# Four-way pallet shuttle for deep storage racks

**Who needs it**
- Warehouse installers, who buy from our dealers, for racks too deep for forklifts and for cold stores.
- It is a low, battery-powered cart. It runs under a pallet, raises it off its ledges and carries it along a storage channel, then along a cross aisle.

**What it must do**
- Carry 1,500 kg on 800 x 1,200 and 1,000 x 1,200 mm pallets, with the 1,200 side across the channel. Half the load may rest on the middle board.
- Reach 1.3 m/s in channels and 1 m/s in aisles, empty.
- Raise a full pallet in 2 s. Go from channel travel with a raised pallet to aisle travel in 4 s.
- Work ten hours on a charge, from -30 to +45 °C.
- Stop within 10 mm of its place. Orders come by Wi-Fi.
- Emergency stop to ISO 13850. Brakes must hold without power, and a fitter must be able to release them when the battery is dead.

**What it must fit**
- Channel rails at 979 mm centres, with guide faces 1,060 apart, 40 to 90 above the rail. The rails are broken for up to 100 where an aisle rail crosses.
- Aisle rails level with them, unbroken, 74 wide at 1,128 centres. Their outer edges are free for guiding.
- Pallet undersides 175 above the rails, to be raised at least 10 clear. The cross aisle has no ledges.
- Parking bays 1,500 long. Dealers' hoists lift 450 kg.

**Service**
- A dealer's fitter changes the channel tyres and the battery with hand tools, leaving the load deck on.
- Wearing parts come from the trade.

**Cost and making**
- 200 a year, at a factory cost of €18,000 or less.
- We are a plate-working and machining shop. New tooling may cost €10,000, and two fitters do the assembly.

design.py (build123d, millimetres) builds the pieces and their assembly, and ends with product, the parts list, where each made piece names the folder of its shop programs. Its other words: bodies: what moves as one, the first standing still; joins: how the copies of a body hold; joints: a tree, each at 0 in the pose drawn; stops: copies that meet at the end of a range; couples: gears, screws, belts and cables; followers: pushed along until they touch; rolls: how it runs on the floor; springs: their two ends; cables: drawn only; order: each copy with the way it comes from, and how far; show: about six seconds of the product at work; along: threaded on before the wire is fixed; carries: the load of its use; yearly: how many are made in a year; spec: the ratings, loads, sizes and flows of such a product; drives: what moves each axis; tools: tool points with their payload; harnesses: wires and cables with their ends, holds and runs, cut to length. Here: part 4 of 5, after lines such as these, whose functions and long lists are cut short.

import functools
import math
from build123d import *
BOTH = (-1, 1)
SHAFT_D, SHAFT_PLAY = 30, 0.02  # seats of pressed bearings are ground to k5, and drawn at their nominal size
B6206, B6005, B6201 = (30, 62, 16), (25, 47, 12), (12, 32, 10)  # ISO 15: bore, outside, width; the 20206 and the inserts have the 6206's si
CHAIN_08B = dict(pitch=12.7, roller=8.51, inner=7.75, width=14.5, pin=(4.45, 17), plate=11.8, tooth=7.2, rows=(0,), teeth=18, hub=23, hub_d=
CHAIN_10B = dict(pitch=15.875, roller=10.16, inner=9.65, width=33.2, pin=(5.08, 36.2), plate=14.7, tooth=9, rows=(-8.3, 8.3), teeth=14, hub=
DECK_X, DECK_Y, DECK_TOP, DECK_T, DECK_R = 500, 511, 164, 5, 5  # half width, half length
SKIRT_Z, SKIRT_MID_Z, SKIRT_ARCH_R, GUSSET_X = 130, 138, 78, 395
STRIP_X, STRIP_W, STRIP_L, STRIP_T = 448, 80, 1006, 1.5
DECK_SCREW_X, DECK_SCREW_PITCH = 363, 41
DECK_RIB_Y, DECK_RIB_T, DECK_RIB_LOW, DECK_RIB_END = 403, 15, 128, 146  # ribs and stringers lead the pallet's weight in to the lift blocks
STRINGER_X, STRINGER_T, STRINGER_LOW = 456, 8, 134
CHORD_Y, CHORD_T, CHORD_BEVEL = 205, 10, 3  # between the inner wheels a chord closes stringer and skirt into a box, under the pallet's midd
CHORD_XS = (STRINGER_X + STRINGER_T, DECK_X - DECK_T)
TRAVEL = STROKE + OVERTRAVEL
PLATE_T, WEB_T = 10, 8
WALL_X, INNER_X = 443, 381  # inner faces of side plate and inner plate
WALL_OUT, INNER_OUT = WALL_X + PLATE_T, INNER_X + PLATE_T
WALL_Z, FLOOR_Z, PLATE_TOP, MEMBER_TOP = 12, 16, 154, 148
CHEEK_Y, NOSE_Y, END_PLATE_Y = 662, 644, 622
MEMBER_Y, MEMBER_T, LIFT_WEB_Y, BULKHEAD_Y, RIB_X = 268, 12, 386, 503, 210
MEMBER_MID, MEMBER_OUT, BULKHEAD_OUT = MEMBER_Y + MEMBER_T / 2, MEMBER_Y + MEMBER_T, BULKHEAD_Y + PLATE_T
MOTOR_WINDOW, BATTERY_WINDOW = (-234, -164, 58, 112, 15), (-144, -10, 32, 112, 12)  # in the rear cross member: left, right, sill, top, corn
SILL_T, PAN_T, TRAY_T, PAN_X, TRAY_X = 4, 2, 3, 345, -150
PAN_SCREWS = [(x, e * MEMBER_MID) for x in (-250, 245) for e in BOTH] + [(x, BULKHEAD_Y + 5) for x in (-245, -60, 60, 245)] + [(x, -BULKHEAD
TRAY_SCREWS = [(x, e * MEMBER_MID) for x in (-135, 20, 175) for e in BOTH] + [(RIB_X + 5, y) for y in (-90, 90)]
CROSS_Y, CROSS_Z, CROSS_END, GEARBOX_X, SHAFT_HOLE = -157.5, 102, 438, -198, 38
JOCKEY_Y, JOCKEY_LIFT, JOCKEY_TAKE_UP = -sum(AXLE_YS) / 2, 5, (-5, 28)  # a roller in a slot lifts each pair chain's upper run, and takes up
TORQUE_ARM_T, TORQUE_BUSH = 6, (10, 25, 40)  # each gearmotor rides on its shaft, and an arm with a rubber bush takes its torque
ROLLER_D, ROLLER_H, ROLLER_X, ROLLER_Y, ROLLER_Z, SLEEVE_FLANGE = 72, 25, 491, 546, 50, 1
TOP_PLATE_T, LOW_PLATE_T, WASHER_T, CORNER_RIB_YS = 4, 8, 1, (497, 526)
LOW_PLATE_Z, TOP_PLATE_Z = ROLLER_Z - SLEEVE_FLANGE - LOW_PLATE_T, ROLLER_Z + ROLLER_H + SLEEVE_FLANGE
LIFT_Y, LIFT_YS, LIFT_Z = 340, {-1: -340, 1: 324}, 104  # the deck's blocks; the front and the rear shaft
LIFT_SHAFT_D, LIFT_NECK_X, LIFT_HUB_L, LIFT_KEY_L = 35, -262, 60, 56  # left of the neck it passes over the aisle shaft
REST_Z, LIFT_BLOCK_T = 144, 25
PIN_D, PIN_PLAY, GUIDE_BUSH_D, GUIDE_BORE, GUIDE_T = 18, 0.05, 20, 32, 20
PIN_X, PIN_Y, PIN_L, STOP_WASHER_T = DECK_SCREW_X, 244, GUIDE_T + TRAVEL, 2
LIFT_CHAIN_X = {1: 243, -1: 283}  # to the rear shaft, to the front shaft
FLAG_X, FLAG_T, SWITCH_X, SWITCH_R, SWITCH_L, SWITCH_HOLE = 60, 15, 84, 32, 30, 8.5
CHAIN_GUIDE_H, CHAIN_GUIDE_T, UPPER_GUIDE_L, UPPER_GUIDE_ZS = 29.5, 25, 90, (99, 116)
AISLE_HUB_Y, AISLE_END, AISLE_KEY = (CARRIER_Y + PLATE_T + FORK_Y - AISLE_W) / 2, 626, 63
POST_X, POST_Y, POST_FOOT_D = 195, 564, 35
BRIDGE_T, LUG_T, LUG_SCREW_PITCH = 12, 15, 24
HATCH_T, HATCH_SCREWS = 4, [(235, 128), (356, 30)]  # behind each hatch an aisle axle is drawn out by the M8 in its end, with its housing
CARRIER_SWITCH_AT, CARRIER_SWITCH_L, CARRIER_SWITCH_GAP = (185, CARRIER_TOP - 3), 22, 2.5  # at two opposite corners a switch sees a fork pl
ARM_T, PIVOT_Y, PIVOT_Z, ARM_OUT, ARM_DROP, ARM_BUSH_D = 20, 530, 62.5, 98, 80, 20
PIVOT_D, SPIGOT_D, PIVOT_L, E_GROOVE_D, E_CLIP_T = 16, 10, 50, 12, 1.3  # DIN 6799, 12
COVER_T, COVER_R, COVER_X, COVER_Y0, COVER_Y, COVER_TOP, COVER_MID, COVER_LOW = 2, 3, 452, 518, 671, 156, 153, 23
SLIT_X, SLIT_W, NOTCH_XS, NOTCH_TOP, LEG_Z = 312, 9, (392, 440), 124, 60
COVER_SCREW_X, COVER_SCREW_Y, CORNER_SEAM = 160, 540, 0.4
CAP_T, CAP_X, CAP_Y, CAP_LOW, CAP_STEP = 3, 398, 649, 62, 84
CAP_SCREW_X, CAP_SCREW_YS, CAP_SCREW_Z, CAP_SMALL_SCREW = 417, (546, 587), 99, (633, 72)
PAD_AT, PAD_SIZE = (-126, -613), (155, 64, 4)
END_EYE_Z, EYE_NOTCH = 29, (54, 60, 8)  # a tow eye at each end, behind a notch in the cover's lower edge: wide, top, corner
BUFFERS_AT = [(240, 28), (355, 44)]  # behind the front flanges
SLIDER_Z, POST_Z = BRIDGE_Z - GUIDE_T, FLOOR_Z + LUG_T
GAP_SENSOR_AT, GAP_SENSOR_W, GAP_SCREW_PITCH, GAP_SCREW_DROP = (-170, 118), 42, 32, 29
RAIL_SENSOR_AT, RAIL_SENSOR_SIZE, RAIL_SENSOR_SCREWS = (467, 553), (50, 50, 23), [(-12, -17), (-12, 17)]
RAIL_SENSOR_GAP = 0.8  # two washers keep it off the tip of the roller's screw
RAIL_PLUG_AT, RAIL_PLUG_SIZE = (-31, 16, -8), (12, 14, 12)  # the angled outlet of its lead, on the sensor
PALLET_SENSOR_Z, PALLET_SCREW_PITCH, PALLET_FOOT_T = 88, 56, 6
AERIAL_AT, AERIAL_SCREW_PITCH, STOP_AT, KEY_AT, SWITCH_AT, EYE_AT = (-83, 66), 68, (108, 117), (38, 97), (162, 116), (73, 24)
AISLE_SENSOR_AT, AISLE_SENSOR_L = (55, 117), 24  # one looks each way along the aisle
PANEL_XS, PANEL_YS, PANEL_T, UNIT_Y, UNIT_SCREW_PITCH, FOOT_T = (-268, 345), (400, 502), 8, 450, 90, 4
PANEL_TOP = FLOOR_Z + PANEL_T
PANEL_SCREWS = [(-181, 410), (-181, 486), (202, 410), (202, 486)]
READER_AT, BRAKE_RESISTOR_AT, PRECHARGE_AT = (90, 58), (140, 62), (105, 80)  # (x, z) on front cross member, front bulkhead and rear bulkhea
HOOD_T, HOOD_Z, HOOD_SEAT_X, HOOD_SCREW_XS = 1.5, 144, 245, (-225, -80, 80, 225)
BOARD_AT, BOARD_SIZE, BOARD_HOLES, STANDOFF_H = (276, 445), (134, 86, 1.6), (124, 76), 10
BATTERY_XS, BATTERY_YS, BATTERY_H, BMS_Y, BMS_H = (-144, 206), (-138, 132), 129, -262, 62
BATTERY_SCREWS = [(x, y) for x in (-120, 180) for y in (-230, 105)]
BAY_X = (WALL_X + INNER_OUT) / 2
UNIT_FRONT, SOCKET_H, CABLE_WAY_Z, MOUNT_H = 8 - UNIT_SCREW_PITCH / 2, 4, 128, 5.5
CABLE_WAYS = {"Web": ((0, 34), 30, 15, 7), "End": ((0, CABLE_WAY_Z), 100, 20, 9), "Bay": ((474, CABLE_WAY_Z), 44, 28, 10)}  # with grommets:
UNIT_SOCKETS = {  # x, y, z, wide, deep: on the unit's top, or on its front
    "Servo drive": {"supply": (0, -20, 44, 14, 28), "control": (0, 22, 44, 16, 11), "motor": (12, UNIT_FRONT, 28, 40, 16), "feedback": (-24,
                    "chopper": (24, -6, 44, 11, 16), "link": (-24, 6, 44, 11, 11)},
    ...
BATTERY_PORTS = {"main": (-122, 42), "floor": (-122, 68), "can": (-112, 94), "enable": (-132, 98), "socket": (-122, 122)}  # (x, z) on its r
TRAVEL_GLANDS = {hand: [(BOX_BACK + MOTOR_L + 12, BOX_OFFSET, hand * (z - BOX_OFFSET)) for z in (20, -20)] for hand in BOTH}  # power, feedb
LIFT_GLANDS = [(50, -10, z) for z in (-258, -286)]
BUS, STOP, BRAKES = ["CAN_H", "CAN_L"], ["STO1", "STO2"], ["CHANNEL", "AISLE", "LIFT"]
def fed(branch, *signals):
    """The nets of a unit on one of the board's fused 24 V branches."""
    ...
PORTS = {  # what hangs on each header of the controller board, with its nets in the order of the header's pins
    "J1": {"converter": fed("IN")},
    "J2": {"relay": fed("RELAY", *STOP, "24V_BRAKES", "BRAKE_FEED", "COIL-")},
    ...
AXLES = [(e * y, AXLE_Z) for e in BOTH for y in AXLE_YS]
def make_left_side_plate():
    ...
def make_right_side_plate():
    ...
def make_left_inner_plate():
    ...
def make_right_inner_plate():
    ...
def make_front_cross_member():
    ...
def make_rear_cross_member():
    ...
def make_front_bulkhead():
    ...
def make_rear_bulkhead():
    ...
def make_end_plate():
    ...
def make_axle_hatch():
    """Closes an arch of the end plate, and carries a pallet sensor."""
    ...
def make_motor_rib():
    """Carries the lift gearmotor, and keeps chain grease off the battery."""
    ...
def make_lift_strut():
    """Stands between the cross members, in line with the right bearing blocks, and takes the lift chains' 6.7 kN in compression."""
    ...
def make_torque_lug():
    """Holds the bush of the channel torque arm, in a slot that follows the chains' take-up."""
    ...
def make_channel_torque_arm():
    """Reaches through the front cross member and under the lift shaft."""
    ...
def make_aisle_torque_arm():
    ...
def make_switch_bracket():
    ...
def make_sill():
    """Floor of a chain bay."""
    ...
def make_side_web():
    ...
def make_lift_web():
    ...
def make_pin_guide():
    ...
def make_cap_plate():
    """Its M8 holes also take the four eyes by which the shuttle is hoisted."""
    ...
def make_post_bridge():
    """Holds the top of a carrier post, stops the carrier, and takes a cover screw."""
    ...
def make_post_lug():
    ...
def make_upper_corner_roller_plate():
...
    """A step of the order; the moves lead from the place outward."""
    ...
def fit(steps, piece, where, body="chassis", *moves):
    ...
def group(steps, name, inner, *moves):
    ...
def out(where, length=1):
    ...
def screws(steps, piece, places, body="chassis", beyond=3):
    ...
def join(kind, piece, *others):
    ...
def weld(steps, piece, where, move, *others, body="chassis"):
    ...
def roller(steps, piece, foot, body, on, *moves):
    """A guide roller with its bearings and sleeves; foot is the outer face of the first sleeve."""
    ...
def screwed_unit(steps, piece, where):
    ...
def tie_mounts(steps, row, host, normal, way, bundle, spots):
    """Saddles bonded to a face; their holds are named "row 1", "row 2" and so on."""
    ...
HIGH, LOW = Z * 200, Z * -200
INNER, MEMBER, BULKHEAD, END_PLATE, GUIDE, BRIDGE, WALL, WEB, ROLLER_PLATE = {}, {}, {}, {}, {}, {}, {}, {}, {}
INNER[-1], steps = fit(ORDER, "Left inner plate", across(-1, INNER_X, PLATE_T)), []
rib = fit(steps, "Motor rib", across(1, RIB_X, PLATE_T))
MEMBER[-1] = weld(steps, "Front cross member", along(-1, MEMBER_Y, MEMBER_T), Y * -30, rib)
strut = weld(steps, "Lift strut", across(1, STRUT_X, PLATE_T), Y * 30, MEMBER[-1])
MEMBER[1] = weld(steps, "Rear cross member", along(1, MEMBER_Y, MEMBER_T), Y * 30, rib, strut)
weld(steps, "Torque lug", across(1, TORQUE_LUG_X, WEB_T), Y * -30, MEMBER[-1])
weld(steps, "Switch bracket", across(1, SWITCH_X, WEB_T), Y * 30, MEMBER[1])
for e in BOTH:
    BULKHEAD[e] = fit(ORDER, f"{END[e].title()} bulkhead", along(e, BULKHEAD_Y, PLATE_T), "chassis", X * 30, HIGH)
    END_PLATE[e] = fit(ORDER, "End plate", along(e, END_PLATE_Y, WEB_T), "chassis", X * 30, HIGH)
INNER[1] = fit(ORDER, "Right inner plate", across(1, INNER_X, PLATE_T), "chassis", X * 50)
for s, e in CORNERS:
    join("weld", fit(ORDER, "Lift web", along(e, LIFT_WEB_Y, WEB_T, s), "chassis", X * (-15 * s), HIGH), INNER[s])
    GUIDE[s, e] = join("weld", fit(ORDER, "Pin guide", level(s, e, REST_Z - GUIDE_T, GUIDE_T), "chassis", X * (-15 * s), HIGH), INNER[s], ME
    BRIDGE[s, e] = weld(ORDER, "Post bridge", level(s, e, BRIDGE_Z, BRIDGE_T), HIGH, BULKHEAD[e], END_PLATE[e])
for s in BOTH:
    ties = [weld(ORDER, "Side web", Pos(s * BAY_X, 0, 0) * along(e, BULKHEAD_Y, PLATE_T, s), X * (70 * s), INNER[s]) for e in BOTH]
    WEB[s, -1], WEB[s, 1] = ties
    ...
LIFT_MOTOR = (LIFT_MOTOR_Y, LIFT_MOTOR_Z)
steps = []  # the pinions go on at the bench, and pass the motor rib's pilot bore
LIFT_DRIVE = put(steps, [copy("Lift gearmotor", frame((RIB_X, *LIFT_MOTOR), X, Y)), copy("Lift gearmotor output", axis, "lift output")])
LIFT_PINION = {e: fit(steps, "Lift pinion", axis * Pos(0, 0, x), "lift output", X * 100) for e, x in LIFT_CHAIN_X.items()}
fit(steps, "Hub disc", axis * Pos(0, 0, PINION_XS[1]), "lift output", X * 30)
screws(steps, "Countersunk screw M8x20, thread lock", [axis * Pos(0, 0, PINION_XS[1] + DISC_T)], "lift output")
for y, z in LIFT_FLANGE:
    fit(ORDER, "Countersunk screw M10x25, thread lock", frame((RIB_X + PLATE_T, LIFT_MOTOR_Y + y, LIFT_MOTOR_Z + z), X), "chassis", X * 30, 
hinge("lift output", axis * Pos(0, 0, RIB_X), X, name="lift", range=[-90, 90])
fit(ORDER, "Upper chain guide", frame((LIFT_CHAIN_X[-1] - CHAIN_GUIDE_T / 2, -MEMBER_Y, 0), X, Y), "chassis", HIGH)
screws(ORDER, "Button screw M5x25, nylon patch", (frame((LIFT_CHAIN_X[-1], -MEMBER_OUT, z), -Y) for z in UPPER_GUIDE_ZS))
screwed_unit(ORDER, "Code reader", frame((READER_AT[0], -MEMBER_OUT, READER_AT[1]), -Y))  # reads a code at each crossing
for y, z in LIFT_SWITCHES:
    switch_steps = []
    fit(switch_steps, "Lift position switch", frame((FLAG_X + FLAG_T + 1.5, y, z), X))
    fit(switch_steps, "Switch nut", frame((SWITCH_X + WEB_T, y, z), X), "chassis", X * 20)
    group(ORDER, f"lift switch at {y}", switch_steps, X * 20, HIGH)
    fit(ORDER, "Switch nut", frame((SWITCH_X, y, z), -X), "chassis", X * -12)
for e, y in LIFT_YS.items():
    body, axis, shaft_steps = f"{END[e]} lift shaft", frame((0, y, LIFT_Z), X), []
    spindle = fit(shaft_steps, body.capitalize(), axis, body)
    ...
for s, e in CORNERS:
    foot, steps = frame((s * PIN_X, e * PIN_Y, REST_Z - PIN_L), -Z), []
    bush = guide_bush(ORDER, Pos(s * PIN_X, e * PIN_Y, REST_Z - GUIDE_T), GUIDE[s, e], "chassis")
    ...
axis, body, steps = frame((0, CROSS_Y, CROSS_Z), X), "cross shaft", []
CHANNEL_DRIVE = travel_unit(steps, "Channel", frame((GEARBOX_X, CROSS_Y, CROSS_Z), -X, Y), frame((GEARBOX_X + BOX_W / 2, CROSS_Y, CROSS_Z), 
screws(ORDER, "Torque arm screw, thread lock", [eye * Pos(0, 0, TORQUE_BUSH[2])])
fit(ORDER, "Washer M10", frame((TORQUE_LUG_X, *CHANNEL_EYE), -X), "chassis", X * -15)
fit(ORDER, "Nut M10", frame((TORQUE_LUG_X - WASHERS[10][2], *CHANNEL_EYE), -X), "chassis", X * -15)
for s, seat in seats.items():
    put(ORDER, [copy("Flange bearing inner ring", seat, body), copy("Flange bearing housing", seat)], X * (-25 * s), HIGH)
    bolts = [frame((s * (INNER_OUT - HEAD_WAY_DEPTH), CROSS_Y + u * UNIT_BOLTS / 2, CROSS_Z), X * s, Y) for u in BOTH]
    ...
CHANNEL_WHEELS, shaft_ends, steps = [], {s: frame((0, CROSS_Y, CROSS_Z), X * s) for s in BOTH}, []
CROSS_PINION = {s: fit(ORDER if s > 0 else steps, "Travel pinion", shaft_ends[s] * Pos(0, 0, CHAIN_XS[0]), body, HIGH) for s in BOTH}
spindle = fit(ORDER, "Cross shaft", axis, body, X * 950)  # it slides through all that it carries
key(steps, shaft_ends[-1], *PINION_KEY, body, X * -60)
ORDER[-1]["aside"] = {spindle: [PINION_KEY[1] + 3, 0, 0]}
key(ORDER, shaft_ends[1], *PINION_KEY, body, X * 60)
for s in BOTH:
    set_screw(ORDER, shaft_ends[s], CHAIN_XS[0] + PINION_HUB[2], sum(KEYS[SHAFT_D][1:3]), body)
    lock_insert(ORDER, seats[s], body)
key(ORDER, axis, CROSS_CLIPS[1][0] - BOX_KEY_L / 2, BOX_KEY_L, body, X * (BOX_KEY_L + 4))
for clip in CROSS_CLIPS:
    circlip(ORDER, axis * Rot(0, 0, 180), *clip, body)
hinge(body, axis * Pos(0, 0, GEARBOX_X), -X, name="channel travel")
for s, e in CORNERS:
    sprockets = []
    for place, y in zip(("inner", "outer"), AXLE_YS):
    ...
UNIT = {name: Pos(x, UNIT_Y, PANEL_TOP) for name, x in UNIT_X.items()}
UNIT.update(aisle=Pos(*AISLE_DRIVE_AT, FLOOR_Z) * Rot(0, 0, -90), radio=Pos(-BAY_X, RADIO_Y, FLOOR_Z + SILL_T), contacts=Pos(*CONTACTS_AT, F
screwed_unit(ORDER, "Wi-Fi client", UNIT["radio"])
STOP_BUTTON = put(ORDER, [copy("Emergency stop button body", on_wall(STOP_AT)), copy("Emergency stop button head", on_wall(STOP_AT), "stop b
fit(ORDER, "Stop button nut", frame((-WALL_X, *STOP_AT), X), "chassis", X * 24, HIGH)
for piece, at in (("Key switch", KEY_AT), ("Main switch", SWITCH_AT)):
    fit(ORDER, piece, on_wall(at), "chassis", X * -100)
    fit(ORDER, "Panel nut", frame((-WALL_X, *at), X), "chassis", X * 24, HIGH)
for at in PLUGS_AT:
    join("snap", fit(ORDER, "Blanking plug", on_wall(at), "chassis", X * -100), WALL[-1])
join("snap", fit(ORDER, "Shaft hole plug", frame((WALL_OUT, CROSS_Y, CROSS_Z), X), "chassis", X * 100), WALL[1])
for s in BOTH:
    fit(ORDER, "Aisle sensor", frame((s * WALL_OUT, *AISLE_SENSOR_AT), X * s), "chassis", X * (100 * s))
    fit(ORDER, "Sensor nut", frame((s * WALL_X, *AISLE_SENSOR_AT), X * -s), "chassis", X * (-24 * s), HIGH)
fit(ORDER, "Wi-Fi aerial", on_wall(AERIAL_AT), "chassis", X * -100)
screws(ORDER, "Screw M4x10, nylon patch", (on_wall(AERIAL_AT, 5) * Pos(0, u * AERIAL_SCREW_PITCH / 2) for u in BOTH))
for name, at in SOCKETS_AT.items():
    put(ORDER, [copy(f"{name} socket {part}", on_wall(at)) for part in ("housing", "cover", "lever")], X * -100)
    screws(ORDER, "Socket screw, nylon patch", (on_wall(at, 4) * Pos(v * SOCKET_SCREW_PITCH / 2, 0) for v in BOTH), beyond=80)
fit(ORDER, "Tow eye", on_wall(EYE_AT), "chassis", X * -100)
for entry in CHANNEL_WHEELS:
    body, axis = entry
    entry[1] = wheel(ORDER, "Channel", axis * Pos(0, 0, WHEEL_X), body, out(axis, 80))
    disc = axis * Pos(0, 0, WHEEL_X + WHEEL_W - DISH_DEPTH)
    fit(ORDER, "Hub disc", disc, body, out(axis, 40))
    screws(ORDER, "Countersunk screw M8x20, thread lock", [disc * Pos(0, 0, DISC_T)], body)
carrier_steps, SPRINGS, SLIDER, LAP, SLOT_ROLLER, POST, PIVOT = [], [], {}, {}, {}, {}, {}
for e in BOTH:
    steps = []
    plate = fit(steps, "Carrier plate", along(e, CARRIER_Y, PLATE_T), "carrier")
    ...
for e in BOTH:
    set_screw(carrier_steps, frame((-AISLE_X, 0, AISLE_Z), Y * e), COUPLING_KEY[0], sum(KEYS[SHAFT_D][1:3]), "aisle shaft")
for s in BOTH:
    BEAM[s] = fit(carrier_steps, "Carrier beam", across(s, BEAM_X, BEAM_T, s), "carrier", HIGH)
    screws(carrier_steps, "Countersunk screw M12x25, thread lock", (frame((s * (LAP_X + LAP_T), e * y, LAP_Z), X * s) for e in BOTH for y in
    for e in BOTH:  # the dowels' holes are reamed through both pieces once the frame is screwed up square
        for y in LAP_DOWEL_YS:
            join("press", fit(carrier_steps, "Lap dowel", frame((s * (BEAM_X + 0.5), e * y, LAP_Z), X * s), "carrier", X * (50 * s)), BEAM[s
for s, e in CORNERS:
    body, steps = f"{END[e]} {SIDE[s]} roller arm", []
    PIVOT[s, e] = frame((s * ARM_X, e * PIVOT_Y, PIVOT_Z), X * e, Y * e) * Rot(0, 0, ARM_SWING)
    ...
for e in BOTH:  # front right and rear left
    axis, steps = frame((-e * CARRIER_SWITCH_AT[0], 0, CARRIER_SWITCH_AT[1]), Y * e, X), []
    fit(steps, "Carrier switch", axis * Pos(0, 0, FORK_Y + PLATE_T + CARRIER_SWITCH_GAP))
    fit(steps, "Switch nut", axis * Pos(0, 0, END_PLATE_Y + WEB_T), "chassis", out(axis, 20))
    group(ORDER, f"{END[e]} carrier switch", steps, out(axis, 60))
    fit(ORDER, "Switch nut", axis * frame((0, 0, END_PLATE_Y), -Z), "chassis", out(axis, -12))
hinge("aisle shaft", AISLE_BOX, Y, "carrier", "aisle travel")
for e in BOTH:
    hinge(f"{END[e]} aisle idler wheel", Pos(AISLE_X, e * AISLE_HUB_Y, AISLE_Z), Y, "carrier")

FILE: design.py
for s, e in CORNERS:
    steps, foot = [], Pos(s * POST_X, e * POST_Y, POST_Z)
    fit(steps, "Post lug", level(e, e, FLOOR_Z, LUG_T, (s * e * POST_X, POST_Y)))
    POST[s, e] = fit(steps, "Carrier post", foot, "chassis", Z * 20)
    screws(steps, "Countersunk screw M10x25, thread lock", [foot * frame((0, 0, -LUG_T), -Z)])
    spring = fit(steps, "Return spring", foot, "chassis", HIGH)
    group(ORDER, f"{END[e]} {SIDE[s]} post", steps, LOW)
    screws(ORDER, "Button screw M8x20, thread lock", (frame((s * POST_X + u * LUG_SCREW_PITCH / 2, e * (END_PLATE_Y + WEB_T), FLOOR_Z + LUG_T / 2), Y * e) for u in BOTH))
    SPRINGS.append({"copy": spring, "from": ["chassis", list(foot.position)], "to": ["carrier", [s * POST_X, e * POST_Y, SLIDER_Z]]})
    pivot = frame((s * INNER_OUT, e * PIVOT_Y, PIVOT_Z), X * s)
    fit(ORDER, "Arm pivot", pivot, "chassis", X * (150 * s))
    fit(ORDER, "Pivot clip", pivot * Pos(0, 0, PIVOT_L), "chassis", Z * -60)
    body, foot = f"{END[e]} {SIDE[s]} roller arm", PIVOT[s, e] * frame((ARM_OUT, -ARM_DROP, 0), -Y)
    roller(ORDER, "Aisle guide roller", foot, f"{END[e]} {SIDE[s]} aisle guide roller", body, out(foot, 60))
    screws(ORDER, "Aisle roller screw, thread lock", [foot * Pos(0, 0, ROLLER_H + 2 * SLEEVE_FLANGE)], body)

# ---- The six channel guide rollers, which cover the arms' pivots
for s in BOTH:
    for place, y in (("front", -ROLLER_Y), ("middle", 0), ("rear", ROLLER_Y)):
        roller(ORDER, "Channel guide roller", Pos(s * ROLLER_X, y, ROLLER_Z - SLEEVE_FLANGE), f"{place} {SIDE[s]} guide roller", "chassis", X * (100 * s))
        seat = Pos(s * ROLLER_X, y, TOP_PLATE_Z + TOP_PLATE_T)
        fit(ORDER, "Washer", seat, "chassis", HIGH)
        screws(ORDER, "Channel roller screw, thread lock", [seat * Pos(0, 0, WASHER_T)])


# ---- 6. Floor, electrics, sensors and battery
def under_pan(places, t=PAN_T):
    return (frame((x, y, FLOOR_Z - t), -Z) for x, y in places)


steps = []
PAN = fit(steps, "Floor pan", Pos(0, 0, FLOOR_Z - PAN_T))
for name in ("contacts", "aisle"):
    for v in BOTH:
        join("press", fit(steps, "Clinch nut", UNIT[name] * frame((0, v * UNIT_SCREW_PITCH / 2, -PAN_T), -Z), "chassis", Z * -10), PAN)
for row, way, bundle, spots in (
        ("power", X, 14, [(x, 372) for x in (-20, 110, 240)]), ("power", Y, 14, [(313, y) for y in range(295, -346, -128)]), ("signal", Y, 11, [(335, y) for y in range(295, -386, -136)]),
        ("motor lead", X, 13, [(135, -460)]), ("switch loom", X, 11, [(160, 332)]), ("switch loom", X, 5, [(40, 332), (-65, 348)]),
        ("reader", Y, 5, [(225, -365)])):
    tie_mounts(steps, row, PAN, Z, way, bundle, [(*spot, FLOOR_Z) for spot in spots])
join("press", *put(steps, [copy(piece, UNIT["contacts"]) for piece in ("Charging contact block", "Plus charging pad", "Minus charging pad")], HIGH))  # its maker moulds the pads in
screws(steps, "Screw M4x10, nylon patch", (UNIT["contacts"] * Pos(0, v * UNIT_SCREW_PITCH / 2, FOOT_T) for v in BOTH))
screwed_unit(steps, "Servo drive", UNIT["aisle"])
fit(steps, "Chain guide", frame((LIFT_CHAIN_X[-1] - CHAIN_GUIDE_T / 2, 45, FLOOR_Z), X, Y), "chassis", HIGH)
screws(steps, "Button screw M5x16, nylon patch", under_pan((LIFT_CHAIN_X[-1], y) for y in (20, 70)))
group(ORDER, "floor", steps, LOW)
screws(ORDER, "Button screw M5x10, nylon patch", under_pan(PAN_SCREWS))
steps = []
fit(steps, "Electrical plate", Pos(0, 0, FLOOR_Z))
for piece, name in (("Servo drive", "channel"), ("Servo drive", "lift"), ("Fuse block", "fuses"), ("Contactor", "contactor"), ("DC converter", "converter"), ("Safety relay", "relay")):
    screwed_unit(steps, piece, UNIT[name])
posts = [Pos(BOARD_AT[0] + u * BOARD_HOLES[0] / 2, BOARD_AT[1] + v * BOARD_HOLES[1] / 2, PANEL_TOP) for u, v in CORNERS]
put(steps, [copy("Board standoff", p) for p in posts], HIGH)
fit(steps, "Controller board", Pos(*BOARD_AT, PANEL_TOP + STANDOFF_H), "chassis", HIGH)
screws(steps, "Board screw, nylon patch", (p * Pos(0, 0, STANDOFF_H + BOARD_SIZE[2]) for p in posts))
group(ORDER, "electrical plate", steps, HIGH)
screws(ORDER, "Button screw M5x10, nylon patch", under_pan(PANEL_SCREWS))
for piece, (x, z), e in (("Brake resistor", BRAKE_RESISTOR_AT, -1), ("Precharge resistor", PRECHARGE_AT, 1)):
    screwed_unit(ORDER, piece, frame((x, e * BULKHEAD_Y, z), Y * -e, -Z))
for row, host, normal, way, bundle, spots in (
        ("side", INNER[-1], -X, Y, 5, [(-INNER_OUT, y, z) for y, z in ((-432, 114), (-362, 126), (-292, 145))]),  # across the bay from the pair chain, wherever its jockey is set
        ("side", WALL[-1], X, Y, 5, [(-WALL_X, y, 145) for y in (-205, -80)]),
        ("side", WALL[-1], X, Y, 9, [(-WALL_X, y, 143) for y in (40, 85)]),
        ("side", WALL[-1], X, Y, 12, [(-WALL_X, y, z) for y, z in ((165, 143), (250, 143), (335, 133), (420, 133))]),  # it dips under the deck's ribs
        ("left web", WEB[-1, -1], Y, Z, 5, [(-BAY_X + 8, -BULKHEAD_Y, 78)]),
        ("right web", WEB[1, 1], -Y, Z, 5, [(BAY_X + 8, BULKHEAD_Y, 90)]),
        ("right side", WALL[1], -X, Y, 5, [(WALL_X, y, 133) for y in (140, 280, 420)]),
        ("bus", BULKHEAD[1], -Y, X, 10, [(x, BULKHEAD_Y, 102) for x in (165, 25)]),
        ("bus", BULKHEAD[1], -Y, X, 6, [(x, BULKHEAD_Y, 102) for x in (-70, -165)]),
        ("control", BULKHEAD[1], -Y, X, 4, [(x, BULKHEAD_Y, 84) for x in (-110, 10)]),
        ("panel", BULKHEAD[1], -Y, X, 12, [(x, BULKHEAD_Y, 120) for x in (-320, -205, -70, 62, 130, 205)]),
        ("rear bulkhead", BULKHEAD[1], -Y, X, 9, [(x, BULKHEAD_Y, 135) for x in (235, 90)]),
        ("front bulkhead", BULKHEAD[-1], Y, X, 9, [(x, -BULKHEAD_Y, CABLE_WAY_Z) for x in (255, 140)]),
        ("charge window", INNER[-1], Z, X, 10, [(-INNER_X - PLATE_T / 2, 180, 96)]),
        ("member window", MEMBER[1], X, Y, 5, [(BATTERY_WINDOW[0], MEMBER_MID, 90)]),
        ("battery window", MEMBER[1], Z, Y, 8, [(BATTERY_PORTS["main"][0], MEMBER_MID, BATTERY_WINDOW[2])]),  # saddles in the windows hold the leads clear of the cut edges
        ("motor window", MEMBER[1], Z, Y, 13, [(-197, MEMBER_MID, MOTOR_WINDOW[2])]),
        ("encoder window", MEMBER[1], X, Y, 6, [(MOTOR_WINDOW[0], MEMBER_MID, 82)]),
        *((f"{END[e]} window", BULKHEAD[e], Z, Y, 9, [(-30 * e, e * (BULKHEAD_Y + PLATE_T / 2), CABLE_WAY_Z - 10)]) for e in BOTH),
        ("charge", MEMBER[1], -Y, X, 9, [(-235, MEMBER_Y, 128)]),
        *((f"{END[e]} end", END_PLATE[e], Y * e, X, 5, [(x, e * (END_PLATE_Y + WEB_T), z) for x, z in ((-205, 84), (-110, 108), (110, 108), (205, 84))]) for e in BOTH)):
    tie_mounts(ORDER, row, host, normal, way, bundle, spots)
for e in BOTH:  # the rail sensors' leads pass at front left and rear right
    join("snap", fit(ORDER, "Web grommet", Pos(e * BAY_X, 0, 0) * along(e, BULKHEAD_Y, PLATE_T), "chassis", Y * (14 * e), Z * -60), WEB[e, e])
    join("snap", fit(ORDER, "End grommet", along(e, END_PLATE_Y, WEB_T), "chassis", Y * (60 * e)), END_PLATE[e])
    fit(ORDER, "Tow eye", frame((0, e * (END_PLATE_Y + WEB_T), END_EYE_Z), Y * e), "chassis", Y * (60 * e))
    join("snap", fit(ORDER, "Bay grommet", across(e, INNER_X, PLATE_T), "chassis", X * (14 * e), HIGH), INNER[e])
for s, e in CORNERS:
    face = END_PLATE_Y + WEB_T + HATCH_T
    hatch = fit(ORDER, "Axle hatch", along(e, face - HATCH_T, HATCH_T, s), "chassis", Y * (80 * e))
    for x, z in BUFFERS_AT:
        join("glue", fit(ORDER, "Cover buffer", frame((s * x, e * face, z), Z, Y * e), "chassis", Y * (80 * e)), hatch)
    screws(ORDER, "Button screw M5x10, nylon patch", (frame((s * x, e * face, z), Y * e) for x, z in HATCH_SCREWS))
    where = frame((s * SLIT_X, e * face, PALLET_SENSOR_Z), Y * e)
    fit(ORDER, "Pallet sensor", where, "chassis", Y * (80 * e))
    screws(ORDER, "Screw M4x10, nylon patch", (where * Pos(v * PALLET_SCREW_PITCH / 2, 0, PALLET_FOOT_T) for v in BOTH))
for e in BOTH:  # the rear one lies diagonally opposite
    where = level(e, e, LOW_PLATE_Z - RAIL_SENSOR_GAP, 0, RAIL_SENSOR_AT)
    put(ORDER, [copy("Sensor washer", where * Pos(*p)) for p in RAIL_SENSOR_SCREWS], LOW)
    put(ORDER, [copy("Rail sensor", where), copy("Rail sensor window", where), copy("Rail sensor outlet", where)], LOW)
    screws(ORDER, "Rail sensor screw, nylon patch", (where * frame((*p, -RAIL_SENSOR_SIZE[2]), -Z) for p in RAIL_SENSOR_SCREWS))
steps = []
fit(steps, "Battery tray", Pos(0, 0, FLOOR_Z - TRAY_T))
fit(steps, "Battery", Pos(0, 0, FLOOR_Z), "chassis", HIGH)
screws(steps, "Button screw M8x16, thread lock", under_pan(BATTERY_SCREWS, TRAY_T))
group(ORDER, "battery", steps, LOW)
screws(ORDER, "Button screw M5x10, nylon patch", under_pan(TRAY_SCREWS, TRAY_T))

# ---- 7. Covers, caps and deck
fit(ORDER, "Electrics hood", Pos(0, 0, 0), "chassis", HIGH)
screws(ORDER, "Button screw M5x10, nylon patch", (Pos(x, BULKHEAD_Y + PLATE_T / 2, HOOD_Z + HOOD_T) for x in HOOD_SCREW_XS))
for e in BOTH:
    turn, steps = Rot(0, 0, 90 + 90 * e), []
    cover = fit(steps, "End cover", turn)
    weld(steps, "Top pad", turn * Pos(*PAD_AT, COVER_MID), Z * 20, cover)
    where = turn * frame((GAP_SENSOR_AT[0], COVER_T - COVER_Y, GAP_SENSOR_AT[1]), -Y, X)
    fit(steps, "Gap sensor", where, "chassis", out(where, -200))
    screws(steps, "Button screw M5x12, nylon patch", (where * Pos(u * GAP_SCREW_PITCH / 2, -GAP_SCREW_DROP, COVER_T) for u in BOTH))
    group(ORDER, f"{END[e]} cover", steps, HIGH)
    screws(ORDER, "Cover screw, thread lock", (Pos(s * COVER_SCREW_X, e * COVER_SCREW_Y, COVER_MID) for s in BOTH))
for s, e in CORNERS:
    fit(ORDER, f"{SIDE[s * e].title()} corner cap", Rot(0, 0, 90 - 90 * e), "chassis", HIGH)
    screws(ORDER, "Cap screw, thread lock", (Pos(s * CAP_SCREW_X, e * y, PLATE_TOP + CAP_T) for y in CAP_SCREW_YS))
    screws(ORDER, "Cap screw, thread lock", (frame((s * (WALL_OUT + CAP_T), e * y, CAP_SCREW_Z), X * s) for y in CAP_SCREW_YS))
    screws(ORDER, "Button screw M5x10, nylon patch", [frame((s * (WALL_OUT + CAP_T), e * CAP_SMALL_SCREW[0], CAP_SMALL_SCREW[1]), X * s)])
steps = []
DECK = fit(steps, "Deck", Pos(0, 0, 0), "deck")
ribs = [weld(steps, "Deck rib", along(e, DECK_RIB_Y, DECK_RIB_T), LOW, DECK, body="deck") for e in BOTH]

for s in BOTH:
    stringer = weld(steps, "Deck stringer", across(s, STRINGER_X, STRINGER_T), LOW, DECK, *ribs, body="deck")
    # a chord's two welds run its whole length, and their ends are ground smooth; the box is open at both ends, and is waxed inside after coating
    weld(steps, "Deck chord", frame((s * sum(CHORD_XS) / 2, 0, SKIRT_MID_Z + CHORD_T), -Z, Y), LOW, DECK, stringer, body="deck")
    for e in BOTH:
        weld(steps, "Deck gusset", along(e, DECK_Y - DECK_T, DECK_T, s), Y * (20 * e), DECK, stringer, body="deck")
STRIPS = [join("glue", fit(steps, "Grip strip", Pos(s * STRIP_X, 0, DECK_TOP), "deck", Z * 20), DECK) for s in BOTH]
group(ORDER, "deck", steps, HIGH)
screws(ORDER, "Deck screw, thread lock", (Pos(s * DECK_SCREW_X, e * LIFT_Y + k * DECK_SCREW_PITCH, DECK_TOP) for s, e in CORNERS for k in (-1, 0, 1)), "deck")
JOINTS += [
    {"name": "deck lift", "type": "slide", "on": "chassis", "moves": "deck", "at": [PIN_X, PIN_Y, REST_Z], "axis": [0, 0, 1], "range": [0, TRAVEL]},
    {"name": "wheel change", "type": "slide", "on": "chassis", "moves": "carrier", "at": [POST_X, POST_Y, SLIDER_Z], "axis": [0, 0, -1], "range": [0, TRAVEL]},
    {"name": "stop button", "type": "slide", "on": "chassis", "moves": "stop button", "at": [-WALL_OUT, *STOP_AT], "axis": [1, 0, 0], "range": [0, 4], "holds_by": STOP_BUTTON}]


# ======== Harnesses
HARNESSES = []
TRAVEL_AMPS, LIFT_AMPS = 51, 19  # at rated torque and speed; one drive works at a time
CORE_COLOURS = {"24V_RELAY": "white", "24V": "brown", "GND": "blue", "CAN_H": "yellow", "CAN_L": "green", "STO1": "grey", "STO2": "pink", "BRAKE_FEED": "red",
                "CHANNEL_RELEASE": "red", "AISLE_RELEASE": "grey", "LIFT_RELEASE": "pink", "": "black"}  # by the first of these in a net's name
CORE_AMPS = {"24V_IN": 2.7, "BRAKE": 0.8, "RELEASE": 0.8, "24V": 0.3, "COIL": 0.2, "": 0.05}
SIGNAL_CABLES = {2: ("2x0.5 cable", 4.8), 3: ("3x0.25 cable", 4.3), 4: ("4x0.25 twisted cable", 4.7), 6: ("6x0.25 twisted cable", 5.4), 7: ("7x0.25 cable", 5.4), 8: ("8x0.25 twisted cable", 6)}
SOCKET_PINS = {"M8 3": (1, 3, 4), "M12 5": (2, 3, 4, 5)}  # IEC 60947-5-2: +, 0 V, output. CiA 303-1: V+, 0 V, CAN_H, CAN_L; its pin 1 is for a screen
FEEDBACK = (("ENC_5V", "brown", 0.2), ("ENC_0V", "white", 0.2), ("ENC_A", "green", 0.01), ("ENC_B", "yellow", 0.01), ("BRAKE+", "grey", CORE_AMPS["BRAKE"]), ("BRAKE-", "pink", CORE_AMPS["BRAKE"]))


def end(on, by, at, way=Z, row=X, **more):
    """A plug or terminal, given in the coordinates of the piece that it is on."""
    piece, number = on.rsplit("-", 1)
    where = PLACES[piece][int(number) - 1] * frame(at, way, row)
    return {"on": on, "by": by, "at": list(where.position), "out": list(out(where)), "row": list(where.x_axis.direction), **more}


def socket(on, name, by, **more):
    """One of the sockets that the table lists for an electrical unit."""
    x, y, z, wide, deep = UNIT_SOCKETS[on.rsplit("-", 1)[0]][name]
    way = -Y if y == UNIT_FRONT else Z
    return end(on, by, Vector(x, y, z) + way * SOCKET_H, way, X if wide >= deep else Y, **more)


def terminals(on, name):
    return socket(on, name, "ferrule", pitch=13)


def battery_port(name, by, **more):
    x, z = BATTERY_PORTS[name]
    return end("Battery-1", by, (x, BATTERY_YS[1] + SOCKET_H, z - FLOOR_Z), Y, keyed="only its own socket is within its reach", **more)


def pair(plus, minus, size, amps, ends=("a", "b"), first=(1, 1), colours=("red", "black")):
    return [[net, f"{ends[0]}.{first[0] + k}", f"{ends[1]}.{first[1] + k}", f"{size} mm2 silicone {colours[k]}", amps] for k, net in enumerate((plus, minus))]


def tied(row, first, last):
    """The holds of one straight row, with the bundle all but taut between them."""
    names = [f"{row} {k}" for k in range(first, last + 1)]
    spans = [round(math.dist(HOLD[a]["at"], HOLD[b]["at"]) + 1) for a, b in zip(names, names[1:])]
    return [item for step in zip(names, spans) for item in step] + names[-1:]


def signal_cable(start, first_pin, to, plug, nets):
    """Its cores take the pins in turn at its start, and those of the socket's standard at its end."""
    (kind, d), pins = SIGNAL_CABLES[len(nets)], SOCKET_PINS.get(plug, range(1, len(nets) + 1))
    colours, amps = ([next(value for word, value in table.items() if word in net) for net in nets] for table in (CORE_COLOURS, CORE_AMPS))
    return {"kind": kind, "d": d, "from": start, "to": to, "cores": [[net, str(first_pin + k), str(pins[k]), colours[k], max(amps) if net == "GND" else amps[k]] for k, net in enumerate(nets)]}


def harness(name, ends, runs, wires=(), cables=(), header=None, breakouts=None):
    """With a header of the controller board, each unit on it gets its cable."""
    cables, pin = list(cables), 1
    if header:
        ends = {"board": {"board": "Controller board-1", "ref": header, "out": [0, 0, 1], "fitted_in_place": any(e["by"] == "lead" for e in ends.values())}, **ends}
        for to, nets in PORTS[header].items():
            cables.append(signal_cable("board", pin, to, ends[to]["by"], nets))
            pin += len(nets)
    runs = [run if isinstance(run, dict) else {"via": run} for run in runs]
    holds = {stop: HOLD[stop] for run in runs for stop in run["via"] if stop in HOLD}
    # all looms are laid after the battery; the gap sensors are only plugged in as their covers go on
    HARNESSES.append({"name": name, "after": "@battery", "ends": ends, "holds": {**holds, **(breakouts or {})}, "runs": runs, "wires": list(wires), "cables": cables})


AISLE_SERVO, CHANNEL_SERVO, LIFT_SERVO, FUSES, RELAY = "Servo drive-1", "Servo drive-2", "Servo drive-3", "Fuse block-1", "Safety relay-1"
harness("Battery cable", {"a": battery_port("main", "SB50", amps=120), "b": terminals(FUSES, "battery")}, [["a", 107, "battery window 1", 132, "b"]], pair("BAT+", "0V", 16, TRAVEL_AMPS + 2))
harness("Contactor link", {"a": terminals(FUSES, "contactor"), "b": terminals("Contactor-1", "main")}, [["a", 205, (-38, 454, 124), "b"]], pair("48V_FUSED", "48V_DRIVES", 16, TRAVEL_AMPS, colours=("red", "orange")))
harness("Channel drive supply", {"a": terminals(FUSES, "channel"), "b": terminals(CHANNEL_SERVO, "supply")}, [["a", 95, (-194, 430, 104), "b"]], pair("48V_CHANNEL", "0V", 16, TRAVEL_AMPS))
harness("Lift drive supply", {"a": terminals(FUSES, "lift"), "b": terminals(LIFT_SERVO, "supply")}, [["a", 90, (-56, 430, 102), "b"]], pair("48V_LIFT", "0V", 4, LIFT_AMPS))
harness("Aisle drive supply", {"a": terminals(FUSES, "aisle"), "b": terminals(AISLE_SERVO, "supply")},
        [["a", 90, *tied("power", 1, 3), 125, *tied("power", 4, 9), 240, (312, -415, 42), (287, -425, 105), (245, -440, 108), "b"]], pair("48V_AISLE", "0V", 16, TRAVEL_AMPS))
harness("Floor charging lead", {"a": terminals("Charging contact block-1", "out"), "b": battery_port("floor", "XT90")}, [["a", 150, (-160, 215, 64), "b"]], pair("FLOOR+", "0V", 6, 25))
harness("Charging and main switch lead", {
    "a": end("Charging socket housing-1", "screw", (0, 0, -14), -Z, Y, pitch=8), "b": battery_port("socket", "XT90", fitted_in_place=True),
    "switch": end("Main switch-1", "screw", (0, 0, -28), -Z, pitch=5), "enable": battery_port("enable", "Micro-Fit 2x1")},
        [["a", 84, (-414, 163, 85), "charge window 1", 185, "charge 1", 180, (-150, 225, 124), "b"], ["switch", 45, "charge window 1"], ["charge 1", 180, (-160, 215, 100), "enable"]],
        [*pair("SOCKET+", "0V", 6, 25), *pair("ENABLE_OUT", "ENABLE_IN", 0.5, 0.3, ("enable", "switch"), colours=("violet", "white"))])
harness("Converter supply", {"a": socket(FUSES, "control", "Micro-Fit 2x1"), "b": socket("DC converter-1", "in", "Micro-Fit 2x1")}, [["a", 68, *tied("control", 1, 2), 118, "b"]], pair("48V_CONTROL", "0V", 0.75, 2))
harness("Precharge lead", {"a": socket("Precharge resistor-1", "leads", "lead", pitch=4), "b": socket("Contactor-1", "precharge", "ferrule", pitch=7), "relay": socket(RELAY, "precharge", "ferrule", pitch=7)},
        [["a", 60, "fork"], ["b", 50, "fork"], ["fork", 105, "relay"]],
        [[net, a, b, f"0.75 mm2 silicone {colour}", 0.5] for net, a, b, colour in (("48V_FUSED", "b.1", "relay.1", "red"), ("PRECHARGE", "relay.2", "a.1", "violet"), ("48V_DRIVES", "a.2", "b.2", "orange"))],
        breakouts={"fork": {"at": [92, 450, 98], "along": [1, 0, 0]}})
harness("Brake resistor lead", {"a": socket("Brake resistor-1", "leads", "lead", pitch=6), "b": socket(AISLE_SERVO, "chopper", "ferrule", pitch=7)}, [["a", 105, (215, -480, 92), "b"]], pair("CHOPPER+", "CHOPPER-", 2.5, 6))
harness("Code reader lead", {"a": socket(AISLE_SERVO, "link", "Micro-Fit 2x2"), "b": socket("Code reader-1", "bus", "M12 5")}, [["a", 138, "reader 1", 108, "b"]],
        cables=[signal_cable("a", 1, "b", "M12 5", fed("DRIVES", *BUS))])
for name, motor, servo, glands, size, amps, power, feedback in (  # the aisle motor's leads flex as the carrier goes down
        ("Channel", CHANNEL_DRIVE[0], CHANNEL_SERVO, TRAVEL_GLANDS[-1], 10, TRAVEL_AMPS, [150, "motor window 1", 135], [147, "encoder window 1", 136]),
        ("Aisle", AISLE_DRIVE[0], AISLE_SERVO, TRAVEL_GLANDS[1], 10, TRAVEL_AMPS, [162, "motor lead 1", 66], [215]),
        ("Lift", LIFT_DRIVE[0], LIFT_SERVO, LIFT_GLANDS, 2.5, LIFT_AMPS, [165], [160])):
    harness(f"{name} motor lead", {"a": end(motor, "lead", glands[0], X, Z, pitch=6.8), "b": terminals(servo, "motor")}, [{"via": ["a", *power, "b"], "cover": "orange braid"}],
            [[f"{name.upper()}_{phase}", f"a.{k}", f"b.{k}", f"{size} mm2 silicone {colour}", amps] for k, (phase, colour) in enumerate(zip("UVW", ("brown", "black", "grey")), 1)])
    harness(f"{name} encoder and brake lead", {"a": end(motor, "lead", glands[1], X, Z), "b": socket(servo, "feedback", "Micro-Fit 2x3")}, [["a", *feedback, "b"]],
            cables=[{"kind": "6x0.25 screened robot cable", "d": 6.1, "from": "a", "to": "b", "cores": [[f"{name.upper()}_{net}", str(k), str(k), *core] for k, (net, *core) in enumerate(FEEDBACK, 1)]}])
harness("Contactor coil lead", {"a": socket(RELAY, "coil", "Micro-Fit 2x2", keyed="grey housing with its own key"), "b": socket("Contactor-1", "coil", "Micro-Fit 2x2", keyed="grey housing with its own key")},
        [["a", 130, (114, 428, 100), "b"]], [*pair("COIL+", "COIL-", 0.5, 0.2), *pair("MIRROR1", "MIRROR2", 0.5, 0.05, first=(3, 3), colours=("yellow", "white"))])
harness("Board supply", {"converter": socket("DC converter-1", "out", "Micro-Fit 2x2", keyed="white housing with its own key")}, [["board", 140, (172, 460, 100), "converter"]], header="J1")
harness("Safety relay lead", {"relay": socket(RELAY, "board", "Micro-Fit 2x4")}, [["board", 95, (198, 438, 96), "relay"]], header="J2")
harness("Drive bus", {name: socket(servo, "control", "Micro-Fit 2x4") for name, servo in (("lift drive", LIFT_SERVO), ("channel drive", CHANNEL_SERVO))},
        [["board", 100, *tied("bus", 1, 4), 80, "channel drive"], ["bus 2", 75, "lift drive"]], header="J3")
for e, header, trunk in (
        (-1, "J4", [["board", 180, (290, 394, 80), (295, 372, 45), (322, 340, 28), *tied("signal", 1, 6)], {"via": ["signal 6", 210, (330, -465, 70), "front bulkhead 1"], "cover": "ties"},
                    [*tied("front bulkhead", 1, 2), 140, (62, -474, 130), "front window 1"],
                    ["signal 6", 185, (325, -450, 55), (297, -458, 100), "aisle drive"], ["front bulkhead 1", 100, "thermostat"]]),
        (1, "J5", [["board", 125, *tied("rear bulkhead", 1, 2), 150, (2, 474, 130), "rear window 1"]])):
    first, plate = 2 + e, f"{END[e]} end"
    pallet = {f"pallet {k + 1}": end(f"Pallet sensor-{first + k}", "M8 3", (-8, -s * e * 13, 16), Y * (-s * e), keyed="by its lead's length") for k, s in enumerate(BOTH)}
    harness(f"{END[e].title()} loom", {**pallet, "gap": end(f"Gap sensor-{1 + (e > 0)}", "M8 3", (GAP_SENSOR_W / 2 + SOCKET_H, 0, -11), X, Y, keyed="by its lead's length"),
                                      "carrier": end(f"Carrier switch-{1 + (e > 0)}", "lead", (0, 0, CARRIER_SWITCH_L)),
                                      **({"aisle drive": socket(AISLE_SERVO, "control", "Micro-Fit 2x4"), "thermostat": socket("Brake resistor-1", "thermostat", "lead")} if e < 0 else {})},
            [*trunk, [f"{END[e]} window 1", 126, "out", 156, (0, e * 642, 124), (55 * e, e * 648, 110), "gap"], ["out", 120 - 30 * e, f"{plate} 2", 102, f"{plate} 1", 68, "pallet 1"], ["out", 120 + 30 * e, f"{plate} 3", 102, f"{plate} 4", 68, "pallet 2"],
             [f"{plate} {2 + (e < 0)}", 100, (-164 * e, 658 * e, 124), "carrier"]],
            header=header, breakouts={"out": {"at": [-30 * e, e * (END_PLATE_Y + 10), CABLE_WAY_Z], "along": [0, 1, 0]}})
RAIL_LEAD = Vector(RAIL_PLUG_AT) - Y * (RAIL_PLUG_SIZE[1] / 2)
harness("Right side loom", {"rail": end("Rail sensor outlet-2", "lead", RAIL_LEAD, -Y), "aisle": end("Aisle sensor-2", "M8 3", (0, 0, -AISLE_SENSOR_L), -Z, exit=list(Y))},
        [["board", 138, (350, 478, 124), "bay", 60, "right web 1", 124, (424, 492, 44), (424, 508, 34), "rail"], ["aisle", 90, *tied("right side", 1, 3), 75, "bay"]],
        header="J6", breakouts={"bay": {"at": [INNER_OUT + 4, *CABLE_WAYS["Bay"][0]], "along": [1, 0, 0]}})
harness("Lift switch loom", {"battery": battery_port("can", "Micro-Fit 2x2"), **{f"switch {k}": end(f"Lift position switch-{k}", "lead", (0, 0, SWITCH_L)) for k in (1, 2, 3)}},
        [["board", 165, (196, 408, 80), (192, 355, 45), *tied("switch loom", 1, 3), 140, (-118, 322, 60), "member window 1", 138, "battery"],
         ["switch loom 1", 120, (132, 300, 65), "switch 1"], ["switch loom 1", 80, "switch 2"], ["switch loom 1", 110, (132, 350, 65), "switch 3"]], header="J7")
harness("Side loom", {
    "rail": end("Rail sensor outlet-1", "lead", RAIL_LEAD, -Y), "radio": socket("Wi-Fi client-1", "bus", "Micro-Fit 2x2"), "key": end("Key switch-1", "screw", (0, 0, -26), -Z, pitch=3.5),
    "service": end("Service socket housing-1", "screw", (0, 0, -14), -Z, Y, pitch=3), "stop": end(STOP_BUTTON[0], "screw", (0, 0, -30), -Z, pitch=4),
    "aisle": end("Aisle sensor-1", "M8 3", (0, 0, -AISLE_SENSOR_L), -Z, exit=list(Y)), "relay": socket(RELAY, "stop", "Micro-Fit 2x3")},
        [["rail", 112, (-424, -508, 34), (-418, -492, 44), "left web 1", 85, *tied("side", 1, 3), 104, *tied("side", 4, 11), 150, (-386, 474, 128), *tied("panel", 1, 6), 105, "board"],
         ["radio", 110, "side 6"], ["key", 100, (-402, 50, 120), "side 7"], ["aisle", 120, (-408, 115, 138), "side 8"], ["stop", 90, (-406, 124, 130), "side 8"],
         ["service", 130, (-412, 122, 80), (-420, 134, 126), "side 8"], ["panel 5", 80, "relay"]],
        [*(wire for k in (1, 3) for wire in pair(f"STOP{k}", f"STOP{k + 1}", 0.34, 0.05, ("stop", "relay"), (k, k), ("yellow", "white"))),
         *pair("RESET1", "RESET2", 0.34, 0.05, ("key", "relay"), (3, 5), ("violet", "grey"))], header="J8")
harness("Aerial lead", {"a": end("Wi-Fi aerial-1", "lead", (0, 0, -12), -Z), "b": socket("Wi-Fi client-1", "aerial", "SMA")}, [["a", 70, "b"]], cables=[{"kind": "coax RG174", "d": 2.8, "from": "a", "to": "b"}])


def copies(name, piece):
    return [where * piece for where in PLACES[name]]


if __name__ == "__main__":
    assembly = Compound(children=[
        *copies("Left side plate", make_left_side_plate()),  # Left side plate
        *copies("Right side plate", make_right_side_plate()),  # Right side plate
        *copies("Left inner plate", make_left_inner_plate()),  # Left inner plate
        *copies("Right inner plate", make_right_inner_plate()),  # Right inner plate
        *copies("Front cross member", make_front_cross_member()),  # Front cross member
        *copies("Rear cross member", make_rear_cross_member()),  # Rear cross member
        *copies("Front bulkhead", make_front_bulkhead()),  # Front bulkhead
        *copies("Rear bulkhead", make_rear_bulkhead()),  # Rear bulkhead
        *copies("End plate", make_end_plate()),  # End plate
        *copies("Motor rib", make_motor_rib()),  # Motor rib
        *copies("Lift strut", make_lift_strut()),  # Lift strut
        *copies("Torque lug", make_torque_lug()),  # Torque lug
        *copies("Channel torque arm", make_channel_torque_arm()),  # Channel torque arm
        *copies("Aisle torque arm", make_aisle_torque_arm()),  # Aisle torque arm
        *copies("Switch bracket", make_switch_bracket()),  # Switch bracket
        *copies("Sill", make_sill()),  # Sill
        *copies("Side web", make_side_web()),  # Side web
        *copies("Lift web", make_lift_web()),  # Lift web
        *copies("Pin guide", make_pin_guide()),  # Pin guide
        *copies("Cap plate", make_cap_plate()),  # Cap plate
        *copies("Post bridge", make_post_bridge()),  # Post bridge
        *copies("Upper corner roller plate", make_upper_corner_roller_plate()),  # Upper corner roller plate
        *copies("Corner rib", make_corner_rib()),  # Corner rib
        *copies("Lower corner roller plate", make_lower_corner_roller_plate()),  # Lower corner roller plate

        *copies("Upper middle roller plate", make_upper_middle_roller_plate()),  # Upper middle roller plate
        *copies("Lower middle roller plate", make_lower_middle_roller_plate()),  # Lower middle roller plate
        *copies("Deck", make_deck()),  # Deck
        *copies("Deck gusset", make_deck_gusset()),  # Deck gusset
        *copies("Deck rib", make_deck_rib()),  # Deck rib
        *copies("Deck stringer", make_deck_stringer()),  # Deck stringer
        *copies("Deck chord", make_deck_chord()),  # Deck chord
        *copies("Axle hatch", make_axle_hatch()),  # Axle hatch
        *copies("Post lug", make_post_lug()),  # Post lug
        *copies("Floor pan", make_floor_pan()),  # Floor pan
        *copies("Battery tray", make_battery_tray()),  # Battery tray
        *copies("Electrical plate", make_electrical_plate()),  # Electrical plate
        *copies("Controller board", make_controller_board()),  # Controller board
        *copies("Electrics hood", make_electrics_hood()),  # Electrics hood
        *copies("Chain guide", make_chain_guide()),  # Chain guide
        *copies("Upper chain guide", make_upper_chain_guide()),  # Upper chain guide
        *copies("Cover buffer", make_cover_buffer()),  # Cover buffer
        *copies("Grip strip", make_grip_strip()),  # Grip strip
        *copies("Lift block", make_lift_block()),  # Lift block
        *copies("End cover", make_end_cover()),  # End cover
        *copies("Right corner cap", make_right_corner_cap()),  # Right corner cap
        *copies("Left corner cap", make_left_corner_cap()),  # Left corner cap
        *copies("Top pad", make_top_pad()),  # Top pad
        *copies("Channel wheel hub", make_channel_wheel_hub()),  # Channel wheel hub
        *copies("Aisle wheel hub", make_aisle_wheel_hub()),  # Aisle wheel hub
        *copies("Channel tyre", make_channel_tyre()),  # Channel tyre
        *copies("Aisle tyre", make_aisle_tyre()),  # Aisle tyre
        *copies("Hub disc", make_hub_disc()),  # Hub disc
        *copies("Spacer ring", make_spacer_ring()),  # Spacer ring
        *copies("Idler spacer", make_idler_spacer()),  # Idler spacer
        *copies("Keyed spacer", make_keyed_spacer()),  # Keyed spacer
        *copies("Roller sleeve", make_roller_sleeve()),  # Roller sleeve
        *copies("Bearing housing", make_bearing_housing()),  # Bearing housing
        *copies("Channel axle", make_channel_axle()),  # Channel axle
        *copies("Cross shaft", make_cross_shaft()),  # Cross shaft
        *copies("Aisle axle", make_aisle_axle()),  # Aisle axle
        *copies("Aisle half shaft", make_aisle_half_shaft()),  # Aisle half shaft
        *copies("Front lift shaft", make_front_lift_shaft()),  # Front lift shaft
        *copies("Rear lift shaft", make_rear_lift_shaft()),  # Rear lift shaft
        *copies("Crank", make_crank()),  # Crank
        *copies("Crank keeper", make_crank_keeper()),  # Crank keeper
        *copies("Crank pin", make_crank_pin()),  # Crank pin
        *copies("Arm pivot", make_arm_pivot()),  # Arm pivot
        *copies("Channel guide roller", make_channel_guide_roller()),  # Channel guide roller
        *copies("Aisle guide roller", make_aisle_guide_roller()),  # Aisle guide roller
        *copies("Jockey roller", make_aisle_guide_roller()),  # Jockey roller
        *copies("Lift bearing block", make_lift_bearing_block()),  # Lift bearing block
        *copies("Guide pin", make_guide_pin()),  # Guide pin
        *copies("Thin shim", make_thin_shim()),  # Thin shim
        *copies("Thick shim", make_thick_shim()),  # Thick shim
        *copies("Switch flag", make_switch_flag()),  # Switch flag
        *copies("Carrier plate", make_carrier_plate()),  # Carrier plate
        *copies("Left fork plate", make_left_fork_plate()),  # Left fork plate
        *copies("Right fork plate", make_right_fork_plate()),  # Right fork plate
        *copies("Carrier slider", make_carrier_slider()),  # Carrier slider
        *copies("Left lap plate", make_left_lap_plate()),  # Left lap plate
        *copies("Right lap plate", make_right_lap_plate()),  # Right lap plate
        *copies("Drive pin boss", make_drive_pin_boss()),  # Drive pin boss
        *copies("Carrier beam", make_carrier_beam()),  # Carrier beam
        *copies("Carrier post", make_carrier_post()),  # Carrier post
        *copies("Return spring", make_return_spring()),  # Return spring
        *copies("Roller arm", make_roller_arm()),  # Roller arm
        *copies("Arm bush", make_arm_bush()),  # Arm bush
        *copies("Slot roller", make_slot_roller()),  # Slot roller
        *copies("Bearing 6206 inner ring", make_inner_ring(B6206)),  # Bearing 6206 inner ring
        *copies("Bearing 6206 outer ring", make_outer_ring(B6206)),  # Bearing 6206 outer ring
        *copies("Bearing 6005 inner ring", make_inner_ring(B6005)),  # Bearing 6005 inner ring
        *copies("Bearing 6005 outer ring", make_outer_ring(B6005)),  # Bearing 6005 outer ring
        *copies("Bearing 20206 inner ring", make_inner_ring(B6206)),  # Bearing 20206 inner ring
        *copies("Bearing 20206 outer ring", make_outer_ring(B6206)),  # Bearing 20206 outer ring
        *copies("Bearing insert inner ring", make_insert_inner_ring()),  # Bearing insert inner ring
        *copies("Bearing insert outer ring", make_insert_outer_ring()),  # Bearing insert outer ring
        *copies("Flange bearing inner ring", make_insert_inner_ring()),  # Flange bearing inner ring
        *copies("Flange bearing housing", make_flange_unit()),  # Flange bearing housing
        *copies("Bearing 6201 inner ring", make_inner_ring(B6201)),  # Bearing 6201 inner ring
        *copies("Bearing 6201 outer ring", make_outer_ring(B6201)),  # Bearing 6201 outer ring
        *copies("Parallel key 32", make_parallel_key(WHEEL_KEY[1])),  # Parallel key 32
        *copies("Parallel key 45", make_parallel_key(SPROCKET_KEY[1])),  # Parallel key 45
        *copies("Parallel key 56", make_parallel_key(LIFT_KEY_L, LIFT_SHAFT_D)),  # Parallel key 56
        *copies("Parallel key 63", make_parallel_key(AISLE_KEY)),  # Parallel key 63
        *copies("Parallel key 90", make_parallel_key(BOX_KEY_L)),  # Parallel key 90
        *copies("Circlip 25", make_circlip(B6005[0])),  # Circlip 25
        *copies("Circlip 30", make_circlip(SHAFT_D)),  # Circlip 30
        *copies("Circlip 62", make_bore_circlip()),  # Circlip 62
        *copies("Guide bush", ring(PIN_D, GUIDE_BUSH_D, GUIDE_T, 0.2)),  # Guide bush
        *copies("Guide mount", ring(GUIDE_BUSH_D, GUIDE_BORE, GUIDE_T, 0.3)),  # Guide mount
        *copies("Torque bush", ring(TORQUE_BUSH[0] + 0.1, *TORQUE_BUSH[1:])),  # Torque bush
        *copies("Travel sprocket", make_sprocket(CHAIN_08B, keyed_bore())),  # Travel sprocket
        *copies("Travel pinion", make_sprocket(CHAIN_08B, keyed_bore(), PINION_HUB)),  # Travel pinion
        *copies("Lift sprocket", make_sprocket(CHAIN_10B, keyed_bore(LIFT_SHAFT_D, 2), LIFT_HUB)),  # Lift sprocket
        *copies("Lift pinion", make_sprocket(CHAIN_10B, spline())),  # Lift pinion
        *copies("Jaw coupling", make_jaw_coupling()),  # Jaw coupling
        *copies("Drive chain", make_chain(CHAIN_08B, (CROSS_Y, CROSS_Z), AXLES[0])),  # Drive chain
        *copies("Pair chain", make_chain(CHAIN_08B, AXLES[0], AXLES[1], JOCKEY_LIFT)),  # Pair chain
        *copies("Front lift chain", make_chain(CHAIN_10B, LIFT_MOTOR, (LIFT_YS[-1], LIFT_Z))),  # Front lift chain
        *copies("Rear lift chain", make_chain(CHAIN_10B, LIFT_MOTOR, (LIFT_YS[1], LIFT_Z))),  # Rear lift chain
        *copies("Channel gearmotor", make_travel_gearmotor(-1)),  # Channel gearmotor
        *copies("Channel gearmotor output", make_travel_output()),  # Channel gearmotor output
        *copies("Aisle gearmotor", make_travel_gearmotor(1)),  # Aisle gearmotor
        *copies("Aisle gearmotor output", make_travel_output()),  # Aisle gearmotor output
        *copies("Lift gearmotor", make_lift_gearmotor()),  # Lift gearmotor
        *copies("Lift gearmotor output", make_lift_output()),  # Lift gearmotor output
        *copies("Cam follower hub", make_follower_hub()),  # Cam follower hub
        *copies("Cam follower roller", make_follower_roller()),  # Cam follower roller
        *copies("Crank pin circlip", make_pin_circlip()),  # Crank pin circlip
        *copies("Arm drive pin", make_shoulder_screw()),  # Arm drive pin
